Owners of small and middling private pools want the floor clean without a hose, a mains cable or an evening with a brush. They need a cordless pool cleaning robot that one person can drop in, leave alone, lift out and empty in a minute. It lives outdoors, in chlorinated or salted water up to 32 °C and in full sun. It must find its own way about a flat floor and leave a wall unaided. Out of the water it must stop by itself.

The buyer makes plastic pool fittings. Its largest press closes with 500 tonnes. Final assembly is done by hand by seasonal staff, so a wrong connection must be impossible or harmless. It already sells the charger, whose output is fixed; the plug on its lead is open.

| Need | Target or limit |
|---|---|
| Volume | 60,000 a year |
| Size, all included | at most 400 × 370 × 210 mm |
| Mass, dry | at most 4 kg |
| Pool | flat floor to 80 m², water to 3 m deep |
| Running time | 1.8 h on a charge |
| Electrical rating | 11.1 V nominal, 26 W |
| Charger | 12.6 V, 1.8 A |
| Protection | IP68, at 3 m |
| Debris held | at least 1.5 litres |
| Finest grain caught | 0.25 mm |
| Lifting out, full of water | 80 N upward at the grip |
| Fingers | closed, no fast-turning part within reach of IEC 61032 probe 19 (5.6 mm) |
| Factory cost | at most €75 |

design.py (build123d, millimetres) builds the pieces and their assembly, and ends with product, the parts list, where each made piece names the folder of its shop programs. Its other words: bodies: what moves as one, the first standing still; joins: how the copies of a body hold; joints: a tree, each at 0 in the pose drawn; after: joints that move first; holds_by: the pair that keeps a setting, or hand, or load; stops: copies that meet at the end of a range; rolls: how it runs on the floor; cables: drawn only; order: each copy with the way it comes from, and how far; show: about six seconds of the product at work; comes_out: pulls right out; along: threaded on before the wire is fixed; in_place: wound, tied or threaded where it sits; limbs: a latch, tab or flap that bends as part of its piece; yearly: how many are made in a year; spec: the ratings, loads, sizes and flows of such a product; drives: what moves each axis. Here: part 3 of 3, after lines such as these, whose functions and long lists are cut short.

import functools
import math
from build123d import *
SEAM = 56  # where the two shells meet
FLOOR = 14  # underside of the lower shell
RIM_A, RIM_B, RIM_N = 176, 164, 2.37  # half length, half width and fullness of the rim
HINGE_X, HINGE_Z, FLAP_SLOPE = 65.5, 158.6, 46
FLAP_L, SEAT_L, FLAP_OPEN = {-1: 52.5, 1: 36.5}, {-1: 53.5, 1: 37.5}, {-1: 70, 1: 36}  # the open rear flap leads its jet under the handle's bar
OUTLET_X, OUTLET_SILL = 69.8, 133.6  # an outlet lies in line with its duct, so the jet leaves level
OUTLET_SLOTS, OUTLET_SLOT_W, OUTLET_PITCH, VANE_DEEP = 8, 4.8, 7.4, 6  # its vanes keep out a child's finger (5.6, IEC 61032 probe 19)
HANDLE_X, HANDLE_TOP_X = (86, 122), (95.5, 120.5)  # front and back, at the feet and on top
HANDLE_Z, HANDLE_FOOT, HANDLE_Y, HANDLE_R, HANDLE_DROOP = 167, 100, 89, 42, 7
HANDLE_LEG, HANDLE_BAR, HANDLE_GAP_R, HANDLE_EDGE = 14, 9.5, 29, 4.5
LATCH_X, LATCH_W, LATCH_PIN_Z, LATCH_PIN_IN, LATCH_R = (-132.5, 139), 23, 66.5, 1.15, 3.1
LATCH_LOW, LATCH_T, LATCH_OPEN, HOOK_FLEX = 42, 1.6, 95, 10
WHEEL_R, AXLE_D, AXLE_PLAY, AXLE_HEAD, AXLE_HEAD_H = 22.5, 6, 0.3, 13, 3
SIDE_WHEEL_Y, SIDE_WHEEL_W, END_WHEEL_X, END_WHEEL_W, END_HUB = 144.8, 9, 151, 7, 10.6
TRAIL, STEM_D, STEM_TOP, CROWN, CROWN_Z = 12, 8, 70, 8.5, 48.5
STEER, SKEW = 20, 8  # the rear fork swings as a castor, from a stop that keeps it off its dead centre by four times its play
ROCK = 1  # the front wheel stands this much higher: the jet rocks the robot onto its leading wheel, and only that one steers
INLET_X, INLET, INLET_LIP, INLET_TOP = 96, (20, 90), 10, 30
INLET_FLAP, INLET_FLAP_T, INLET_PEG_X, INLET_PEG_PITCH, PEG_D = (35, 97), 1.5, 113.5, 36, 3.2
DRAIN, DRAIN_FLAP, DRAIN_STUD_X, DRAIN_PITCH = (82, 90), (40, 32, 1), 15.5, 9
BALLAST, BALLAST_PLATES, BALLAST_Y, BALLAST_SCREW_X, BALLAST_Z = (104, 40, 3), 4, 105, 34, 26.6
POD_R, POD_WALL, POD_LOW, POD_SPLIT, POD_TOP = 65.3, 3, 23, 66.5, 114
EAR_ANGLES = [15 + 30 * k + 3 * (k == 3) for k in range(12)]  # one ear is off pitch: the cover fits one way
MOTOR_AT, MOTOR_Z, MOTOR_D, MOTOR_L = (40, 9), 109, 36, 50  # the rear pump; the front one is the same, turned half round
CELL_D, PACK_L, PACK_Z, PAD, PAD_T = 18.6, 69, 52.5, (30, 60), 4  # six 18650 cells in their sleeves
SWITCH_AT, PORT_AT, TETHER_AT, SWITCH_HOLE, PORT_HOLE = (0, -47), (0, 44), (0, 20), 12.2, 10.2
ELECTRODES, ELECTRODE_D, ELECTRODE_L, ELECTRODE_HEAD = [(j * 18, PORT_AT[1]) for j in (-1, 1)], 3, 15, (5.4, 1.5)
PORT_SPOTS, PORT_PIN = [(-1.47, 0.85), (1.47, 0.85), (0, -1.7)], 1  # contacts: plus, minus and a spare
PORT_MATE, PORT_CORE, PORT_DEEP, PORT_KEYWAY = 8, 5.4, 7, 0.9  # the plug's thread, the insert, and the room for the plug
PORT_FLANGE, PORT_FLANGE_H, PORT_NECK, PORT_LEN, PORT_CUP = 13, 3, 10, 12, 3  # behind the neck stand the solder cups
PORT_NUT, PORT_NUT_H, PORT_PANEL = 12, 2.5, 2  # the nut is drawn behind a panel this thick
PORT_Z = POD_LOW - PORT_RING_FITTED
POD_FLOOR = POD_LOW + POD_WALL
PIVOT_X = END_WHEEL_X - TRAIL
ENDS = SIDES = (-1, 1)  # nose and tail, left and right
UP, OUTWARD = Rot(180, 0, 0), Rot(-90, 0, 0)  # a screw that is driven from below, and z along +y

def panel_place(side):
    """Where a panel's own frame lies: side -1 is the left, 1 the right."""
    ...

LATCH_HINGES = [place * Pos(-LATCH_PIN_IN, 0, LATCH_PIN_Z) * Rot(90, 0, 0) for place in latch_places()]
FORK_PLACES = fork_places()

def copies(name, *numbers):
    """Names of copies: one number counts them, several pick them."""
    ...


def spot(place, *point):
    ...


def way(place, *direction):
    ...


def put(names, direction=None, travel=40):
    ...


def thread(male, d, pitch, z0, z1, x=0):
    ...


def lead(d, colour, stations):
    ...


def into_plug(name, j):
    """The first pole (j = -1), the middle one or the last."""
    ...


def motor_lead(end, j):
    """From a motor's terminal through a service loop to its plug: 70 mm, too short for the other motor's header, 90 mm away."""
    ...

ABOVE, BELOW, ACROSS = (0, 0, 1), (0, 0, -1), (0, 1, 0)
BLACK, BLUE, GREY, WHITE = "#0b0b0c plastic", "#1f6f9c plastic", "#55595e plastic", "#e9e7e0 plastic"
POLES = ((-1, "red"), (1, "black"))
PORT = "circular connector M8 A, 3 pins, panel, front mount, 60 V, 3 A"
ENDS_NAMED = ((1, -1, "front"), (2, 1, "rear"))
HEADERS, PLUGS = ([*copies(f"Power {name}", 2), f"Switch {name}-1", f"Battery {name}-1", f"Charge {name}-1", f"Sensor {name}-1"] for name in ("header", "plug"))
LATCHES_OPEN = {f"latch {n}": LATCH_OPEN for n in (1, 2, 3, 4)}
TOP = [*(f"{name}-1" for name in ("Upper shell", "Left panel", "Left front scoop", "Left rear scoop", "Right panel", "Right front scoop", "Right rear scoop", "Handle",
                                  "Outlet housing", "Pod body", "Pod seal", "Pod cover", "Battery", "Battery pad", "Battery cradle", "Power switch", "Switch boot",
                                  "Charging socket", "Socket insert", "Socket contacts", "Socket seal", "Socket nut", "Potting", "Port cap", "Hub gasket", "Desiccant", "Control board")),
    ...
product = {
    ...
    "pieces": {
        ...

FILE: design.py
        "Switch boot": {"bought": "sealing boot for a push switch, M12 x 0.75, IP68", "material": "silicone", "finish": "black rubber", "grams": 2, "threads": [thread(False, 12, 0.75, 0, -5)]},
        "Charging socket": {"bought": PORT, "material": "brass, nickel plated", "finish": "nickel", "grams": 5,
                            "threads": [thread(True, PORT_NECK, 0.75, -PORT_LEN, 0), thread(False, PORT_MATE, 1, PORT_FLANGE_H - PORT_DEEP, PORT_FLANGE_H)]},
        "Socket insert": {"bought": PORT, "material": "pa66", "finish": "black plastic", "grams": 0.7},
        "Socket contacts": {"bought": PORT, "material": "brass, gold plated", "finish": "gold", "grams": 0.45},
        "Socket nut": {"bought": PORT, "material": "brass, nickel plated", "finish": "nickel", "grams": 1, "threads": [thread(False, PORT_NECK, 0.75, -PORT_PANEL - PORT_NUT_H, -PORT_PANEL)]},
        "Socket seal": {"bought": "flat rubber sealing washer 10 x 13 x 1, EPDM", "material": "rubber EPDM", "finish": "black rubber", "grams": 0.1},
        "Potting": {"bought": "polyurethane potting resin, 8 ml", "material": "polyurethane resin", "finish": "black plastic", "grams": 9},
        "Desiccant": {"bought": "silica gel sachet 2 g", "finish": "white paper", "grams": 2},
        "Power header": {"bought": "JST VH header B2P-VH, 10 A", "finish": WHITE, "grams": 0.6},
        "Power plug": {"bought": "JST VH plug VHR-2N, 10 A", "finish": WHITE, "grams": 0.7},
        "Switch header": {"bought": "Molex Micro-Fit 3.0 header 43045-0212, 7 A", "finish": "black plastic", "grams": 0.6},
        "Switch plug": {"bought": "Molex Micro-Fit 3.0 plug 43025-0200, 7 A", "finish": "black plastic", "grams": 0.6},
        "Battery header": {"bought": "JST VH header B3P-VH, 10 A", "finish": WHITE, "grams": 0.9},
        "Battery plug": {"bought": "JST VH plug VHR-3N, 10 A", "finish": WHITE, "grams": 1},
        "Charge header": {"bought": "JST XH header B2B-XH-A, 3 A", "finish": WHITE, "grams": 0.3},
        "Charge plug": {"bought": "JST XH plug XHP-2, 3 A", "finish": WHITE, "grams": 0.2},
        "Sensor header": {"bought": "JST XH header B3B-XH-A, 3 A", "finish": WHITE, "grams": 0.4},
        "Sensor plug": {"bought": "JST XH plug XHP-3, 3 A", "finish": WHITE, "grams": 0.3},
    },
    "bodies": {
        "hull": ["Lower shell-1"],
        "left wheel": ["Side wheel-1"], "right wheel": ["Side wheel-2"], "front wheel": ["End wheel-1"], "rear wheel": ["End wheel-2"],
        "castor": ["Fork-2", "End wheel pin-2", "Fork washer-2", "Fork screw-2"],
        "filter": ["Filter frame-1", "Filter mesh-1"],
        "top": TOP,
        **{f"latch {n}": [f"Latch-{n}"] for n in (1, 2, 3, 4)},
        **{f"{name} flap": [f"{name.title()} flap-1", *copies("Flap pin", 2 * n - 1, 2 * n)] for n, _, name in ENDS_NAMED},
        **{f"{name} impeller": [f"Motor shaft-{n}", f"Impeller clip-{n}", f"Impeller-{n}", f"Impeller washer-{n}", f"Impeller nut-{n}"] for n, _, name in ENDS_NAMED},
        "button": ["Switch plunger-1"],
    },
    "joins": [
        *([f"Side wheel pin-{n}", "Lower shell-1", "snap"] for n in (1, 2)), *([f"End wheel pin-{n}", f"Fork-{n}", "snap"] for n in (1, 2)),
        *([f"Inlet flap-{n}", "Lower shell-1", "snap"] for n in (1, 2)), *([f"Drain flap-{n}", "Lower shell-1", "snap"] for n in (1, 2)),
        *([f"Drain mesh-{n}", "Lower shell-1", "weld"] for n in (1, 2)),  # an ultrasonic horn melts the floor through its rim
        ["Filter frame-1", "Filter mesh-1", "weld"],  # a hot plate melts the frame's underside through the stretched cloth
        *([f"Latch pin-{n}", "Upper shell-1", "press"] for n in (1, 2, 3, 4)),
        *([f"Flap pin-{2 * n - k}", f"{name.title()} flap-1", "snap"] for n, _, name in ENDS_NAMED for k in (0, 1)),
        *([f"Impeller clip-{n}", f"Motor shaft-{n}", "snap"] for n in (1, 2)),
        *([f"Shaft seal-{n}", "Pod body-1", "press"] for n in (1, 2)), *(["Pod cover-1", f"Electrode-{n}", "overmould"] for n in (1, 2)),
        ["Port cap-1", "Pod cover-1", "press"],  # its tether is also pulled over a barbed peg
        ["Battery pad-1", "Pod body-1", "glue"], ["Desiccant-1", "Pod cover-1", "glue"], ["Hub gasket-1", "Pod cover-1", "glue"],  # all three are self-adhesive
        *(["Potting-1", wetted, "glue"] for wetted in ("Pod cover-1", "Socket insert-1")),
        *([header, "Control board-1", "solder"] for header in HEADERS),
        *([plug, header, "press"] for plug, header in zip(PLUGS, HEADERS)),  # sprung contacts and a catch hold each plug
    ],
    "joints": [
        *({"name": f"{name} wheel", "type": "hinge", "on": "hull", "moves": f"{name} wheel", "at": [0, j * SIDE_WHEEL_Y, WHEEL_R], "axis": ACROSS} for j, name in zip(SIDES, ("left", "right"))),
        {"name": "front wheel", "type": "hinge", "on": "hull", "moves": "front wheel", "at": [-END_WHEEL_X, 0, WHEEL_R + ROCK], "axis": ACROSS},
        {"name": "castor", "type": "hinge", "on": "hull", "moves": "castor", "at": [PIVOT_X, 0, SEAM], "axis": ABOVE, "range": [0, STEER], "holds_by": "load"},
        {"name": "rear wheel", "type": "hinge", "on": "castor", "moves": "rear wheel", "at": spot(FORK_PLACES[1], TRAIL, 0, WHEEL_R), "axis": way(FORK_PLACES[1], *ACROSS)},
        {"name": "open", "type": "slide", "on": "hull", "moves": "top", "at": [0, 0, SEAM], "axis": ABOVE, "range": [0, 60], "comes_out": True, "after": LATCHES_OPEN, "holds_by": "hand"},
        {"name": "filter", "type": "slide", "on": "hull", "moves": "filter", "at": [0, 0, SEAM], "axis": ABOVE, "range": [0, 25], "comes_out": True, "after": {**LATCHES_OPEN, "open": 60}, "holds_by": "hand"},
        *({"name": f"latch {n}", "type": "hinge", "on": "top", "moves": f"latch {n}", "at": spot(place, 0, 0, 0), "axis": way(place, 0, 0, 1), "range": [0, LATCH_OPEN],
           "after": {f"hook {n}": HOOK_FLEX}, "holds_by": [f"Latch-{n}", "Lower shell-1"]} for n, place in enumerate(LATCH_HINGES, 1)),
        *({"name": f"{name} flap", "type": "hinge", "on": "top", "moves": f"{name} flap", "at": [i * HINGE_X, 0, HINGE_Z], "axis": [0, -i, 0], "range": [0, FLAP_OPEN[i]],
           "holds_by": "load"} for _, i, name in ENDS_NAMED),
        *({"name": f"{name} pump", "type": "hinge", "on": "top", "moves": f"{name} impeller", "at": [i * MOTOR_AT[0], i * MOTOR_AT[1], MOTOR_Z], "axis": ABOVE} for _, i, name in ENDS_NAMED),
        {"name": "button", "type": "slide", "on": "top", "moves": "button", "at": [*SWITCH_AT, POD_FLOOR], "axis": ABOVE, "range": [0, 2.5], "holds_by": ["Switch plunger-1", "Power switch-1"]},
    ],
    "stops": [
        *({"joint": f"{name} flap", "at": at, "between": [f"{name.title()} flap-1", "Outlet housing-1"]} for _, i, name in ENDS_NAMED for at in (0, FLAP_OPEN[i])),
        *({"joint": "castor", "at": at, "between": ["Fork-2", "Lower shell-1"]} for at in (0, STEER)),
    ],
    "limbs": [
        *({"name": f"{name} inlet", "of": f"Inlet flap-{n}", "box": [[-INLET_FLAP[0], -INLET_FLAP[1], -1], [-4, INLET_FLAP[1], 3]],
           "at": [i * (INLET_PEG_X - 4), 0, INLET_TOP + INLET_FLAP_T / 2], "axis": [0, i, 0], "range": [0, 45]} for n, i, name in ENDS_NAMED),
        *({"name": f"{name} drain", "of": f"Drain flap-{n}", "box": [[-DRAIN_FLAP[0], -DRAIN_FLAP[1], -2], [DRAIN_STUD_X - 4, DRAIN_FLAP[1], 1]],
           "at": [i * (DRAIN[0] + DRAIN_STUD_X - 4), i * DRAIN[1], FLOOR - DRAIN_FLAP[2] / 2], "axis": [0, -i, 0], "range": [0, 20]} for n, i, name in ENDS_NAMED),
        *({"name": f"hook {n}", "of": f"Latch-{n}", "box": [[-8, LATCH_LOW - LATCH_PIN_Z - 1, -LATCH_W], [LATCH_R + 1, -12, LATCH_W]],
           "at": spot(place, LATCH_R - LATCH_T / 2, -12, 0), "axis": way(place, 0, 0, 1), "range": [0, HOOK_FLEX]} for n, place in enumerate(LATCH_HINGES, 1)),
    ],

    # A motor gives 0.04 N m at 4000 rpm from 25 W at 12 V, and turns its impeller directly; the peak is what it gives at its driver's limit of 3.2 A.
    # There the pump takes all of it, and throws 84 L/min through 660 mm2: 3 N of thrust, for about 22 m/min.
    # At 11.1 V: 3700 rpm, 0.035 N m, 20 W, 78 L/min and 2.6 N. At 10 V, where it parks: 70 L/min and 2.1 N.
    # A motor's 6.5 to 8 W of loss leave through its plate and the wet roof (0.16 W/K): the busier one runs about 30 K over the pool, the cells about 10 K.
    "drives": [{"joint": f"{name} pump", "by": [f"Pump motor-{n}", f"Motor shaft-{n}"], "rated": 0.04, "peak": 0.06, "speed": 4000 * 6} for n, _, name in ENDS_NAMED],
    "rolls": {"along": [1, 0, 0], "wheels": [["left wheel", "Side wheel-1"], ["right wheel", "Side wheel-2"], ["front wheel", "End wheel-1"], ["rear wheel", "End wheel-2"]]},
    # Rails: VBAT, 11.1 V (9 to 12.6) from the pack through its protection board, the board's 5 A fuse and the power switch, 2.1 A (3.2 A at most);
    #        +3V3 from the board's regulator, 20 mA, for the controller and the accelerometer that feels the wall.
    # Each pump motor: its own low-side transistor with a freewheel diode, over the common shunt; two 20 AWG leads. One pump runs at a time.
    # The power switch, on two 20 AWG leads, cuts both drives; dry electrodes, stall current, a low or hot pack or a plugged-in charger stop them too.
    # Electrodes: two 26 AWG leads to the controller's input. The pack's thermistor: one 26 AWG lead to another; the protection board also bars charging over 45 C.
    # Charging socket: 12.6 V 1.8 A, two 22 AWG leads, through a 2.5 A fuse and a diode to the pack.
    "cables": [
        *(lead(d, colour, [((CELL_D, -26 + 1.6 * j, PACK_Z + 1.5 * CELL_D), (1, 0, 0)), ((29, -29 + 1.6 * j, 91), (0, -0.2, 1)), ((36, -32 + 1.6 * j, 99), (1, -0.2, 0)),
                           ((43, -33 + 1.6 * j, 91), BELOW), ((35 + j, -26 + 1.6 * j, 77), (-1, 0.7, -0.8)), into_plug("battery", j)])
          for j, d, colour in ((-1, 1.7, "black"), (0, 1.1, "white"), (1, 1.7, "red"))),
        *(lead(1.7, "red", [((-3 * j, SWITCH_AT[1], POD_FLOOR + 19), ABOVE), ((18, -47 - j, 62 + j), (1, 0.1, 0.1)), ((36.7 + 1.6 * j, -31 - j, 64), (0.4, 0.9, -0.2)), into_plug("switch", j)]) for j in SIDES),
        *(lead(1.7, colour, motor_lead(end, j)) for end in ENDS for j, colour in POLES),
        *(lead(1.4, colour, [(spot(Pos(*PORT_AT, PORT_Z) * UP, *PORT_SPOTS[j > 0], -PORT_LEN - PORT_CUP), ABOVE), ((-13, 46 + 1.5 * j, 58), (-1, -0.1, 0.1)),
                             ((-25.5 - 1.25 * j, 31, 59), (-0.1, -1, -0.1)), into_plug("charge", j)]) for j, colour in POLES),
        lead(1.1, "yellow", [((*ELECTRODES[0], POD_LOW + ELECTRODE_L), ABOVE), ((-29, 35, 53), (-0.6, -0.8, 0)), into_plug("water", -1)]),
        lead(1.1, "yellow", [((*ELECTRODES[1], POD_LOW + ELECTRODE_L), ABOVE), ((6, 52, 49), (-1, 0.1, 0)), ((-22, 50, 51), (-1, -0.3, 0.1)), ((-37, 31, 55), (-0.3, -1, 0)), into_plug("water", 1)]),
    ],
    "order": [
        put("Lower shell-1"),
        *(step for n, j in zip((1, 2), SIDES) for step in (put(f"Side wheel-{n}", BELOW, 50), put(f"Side wheel pin-{n}", (0, j, 0)))),
        *(step for n, _, name in ENDS_NAMED for step in (
            {"group": f"{name} fork", "steps": [put(f"Fork-{n}"), put(f"End wheel-{n}", BELOW), put(f"End wheel pin-{n}", way(FORK_PLACES[n - 1], *ACROSS))]}, put(f"@{name} fork", BELOW, 80))),
        put(copies("Fork washer", 2), ABOVE, 10), put(copies("Fork screw", 2), ABOVE, 15),
        *(put(copies("Ballast", 2 * k + 1, 2 * k + 2), BELOW, 30) for k in range(BALLAST_PLATES)),
        put(copies("Ballast screw", 4), BELOW, 40), put(copies("Brush", 2), BELOW, 20), put(copies("Brush screw", 4), BELOW, 30),
        put(copies("Drain mesh", 2), ABOVE, 60), put(copies("Drain flap", 2), BELOW, 25), put(copies("Inlet flap", 2), ABOVE),
        {"group": "filter", "steps": [put("Filter frame-1"), put("Filter mesh-1", BELOW, 10)]},
        put("@filter", ABOVE, 25),
        {"group": "top", "steps": [
            put("Upper shell-1"),
            *(step for n, j, name in zip((1, 2), SIDES, ("Left", "Right")) for out in [way(panel_place(j), 0, 0, 1)] for back in [way(panel_place(j), 0, 0, -1)] for step in (
                put(f"Float-{n}", out),
                {"group": f"{name} side", "steps": [put(f"{name} panel-1"), put([f"{name} front scoop-1", f"{name} rear scoop-1"], back, 50), put(copies("Scoop screw", 2 * n - 1, 2 * n), back, 30)]},
                put(f"@{name} side", out, 70), put(copies("Panel screw", 2 * n - 1, 2 * n), back, 20))),
            {"group": "pod", "steps": [
                put("Pod body-1"), put(copies("Shaft seal", 2), BELOW, 55),
                *(step for n, _, name in ENDS_NAMED for step in (
                    {"group": f"{name} motor", "steps": [put([f"Pump motor-{n}", f"Motor shaft-{n}"]), put(f"Motor plate-{n}", ABOVE), put(copies("Motor screw", 2 * n - 1, 2 * n), ABOVE, 10)]},
                    put(f"@{name} motor", BELOW, 80))),  # a fitting sleeve covers the shaft's thread and groove as they pass the seal's lip
                put(copies("Plate screw", 4), BELOW, 65), put("Battery pad-1", BELOW, 60),
                {"group": "battery", "steps": [put("Battery cradle-1"), put("Battery-1", ABOVE, 60)]}, put("@battery", BELOW, 60), put(copies("Cradle screw", 2), BELOW, 60),
                put("Pod seal-1", BELOW, 20),
                {"group": "cover", "steps": [
                    put("Pod cover-1"), put(copies("Electrode", 2), BELOW, 20),  # the electrodes stand in the cover's mould
                    put(["Power switch-1", "Switch plunger-1"], ABOVE, 55), put("Switch boot-1", BELOW, 15),
                    put("Socket seal-1", BELOW, 20), put(["Charging socket-1", "Socket insert-1", "Socket contacts-1"], BELOW, 30), put("Socket nut-1", ABOVE, 45),
                    {"put": ["Potting-1"], "in_place": "poured"}, put("Port cap-1", BELOW, 15), put("Desiccant-1", ABOVE, 45),
                    {"group": "board", "steps": [put("Control board-1"), put(HEADERS, ABOVE, 12)]},
                    put("@board", ABOVE), put(copies("Board screw", 4), ABOVE, 45), put(PLUGS, ABOVE, 30)]},  # the pack's and the motors' plugs go in as the cover is brought up
                put("@cover", BELOW), put(copies("Cover screw", len(EAR_ANGLES)), BELOW, 20), put("Hub gasket-1", BELOW, 55),
                *(put(f"Impeller clip-{n}", (-i, 0, 0), 8) for n, i, _ in ENDS_NAMED),
                put(copies("Pump base", 2), ABOVE, 20), put(copies("Impeller", 2), ABOVE, 20), put(copies("Impeller washer", 2), ABOVE, 20), put(copies("Impeller nut", 2), ABOVE, 20),
                put(copies("Pump casing", 2), ABOVE, 25), put(copies("Pump screw", 6), ABOVE, 35)]},
            put("@pod", BELOW, 100), put(copies("Pod screw", 4), ABOVE, 30),
            {"group": "outlets", "steps": [
                put("Outlet housing-1"),
                *(step for n, i, name in ENDS_NAMED for step in (
                    put(f"{name.title()} flap-1", ABOVE, 50), *(put(f"Flap pin-{2 * n - k}", (0, j, 0), 15) for k, j in ((1, -1), (0, 1)))))]},
            put("@outlets", ABOVE, 70), put(copies("Housing screw", 4), BELOW, 80), put("Handle-1", ABOVE, 50), put(copies("Handle screw", 2), BELOW, 45)]},
        put("@top", ABOVE, 60),
        *(step for n, place in enumerate(LATCH_HINGES, 1) for step in (  # a latch is hooked under its rib, lifted and pinned
            {"put": [f"Latch-{n}"], "path": [[0, 0, -0.8], way(place, 20, 0, 0)]}, put(f"Latch pin-{n}", way(place, 0, 0, 1), 35))),
    ],
    # The rear jet rocks it onto the front wheel and drives it straight ahead. At the wall the front jet takes over and rocks it onto the castor, which swings:
    # it backs off along an arc for a random 1 to 4 seconds, and then crosses the pool on the new heading.
    "show": [
        {"move": {"rear pump": 720, "rear flap": FLAP_OPEN[1], "front inlet": 40, "rear inlet": 40}, "seconds": 0.6},
        {"move": {"rear pump": 5040, "roll": -350}, "seconds": 2, "steady": True},
        {"move": {"rear flap": 0, "front pump": 720, "front flap": 55, "castor": STEER}, "seconds": 0.8},
        {"move": {"front pump": 5040, "roll": 0}, "seconds": 2, "steady": True},
        {"move": {"front flap": 0, "front inlet": 0, "rear inlet": 0, "castor": 0}, "seconds": 0.6},
    ],
    "spec": {"grams": 3200, "size": [2 * RIM_A, 2 * RIM_B, None], "volts": 11.1, "watts": 26, "ip": 68, "run_hours": 1.8,
             "loads": [{"on": "Handle-1", "newtons": 80, "way": ABOVE, "at": [sum(HANDLE_X) / 2, 0, HANDLE_Z - HANDLE_BAR]}],  # lifted out full of water
             "flows": [{"of": "water", "bar": 0.1, "in": [i * INLET_X, 0, FLOOR], "out": [i * (OUTLET_X + 9), OUTLET_PITCH / 2, 142],
                        "open": {f"{name} flap": FLAP_OPEN[i], "front inlet": 45, "rear inlet": 45}, "bore": OUTLET_SLOT_W - 0.8} for _, i, name in ENDS_NAMED]},
}
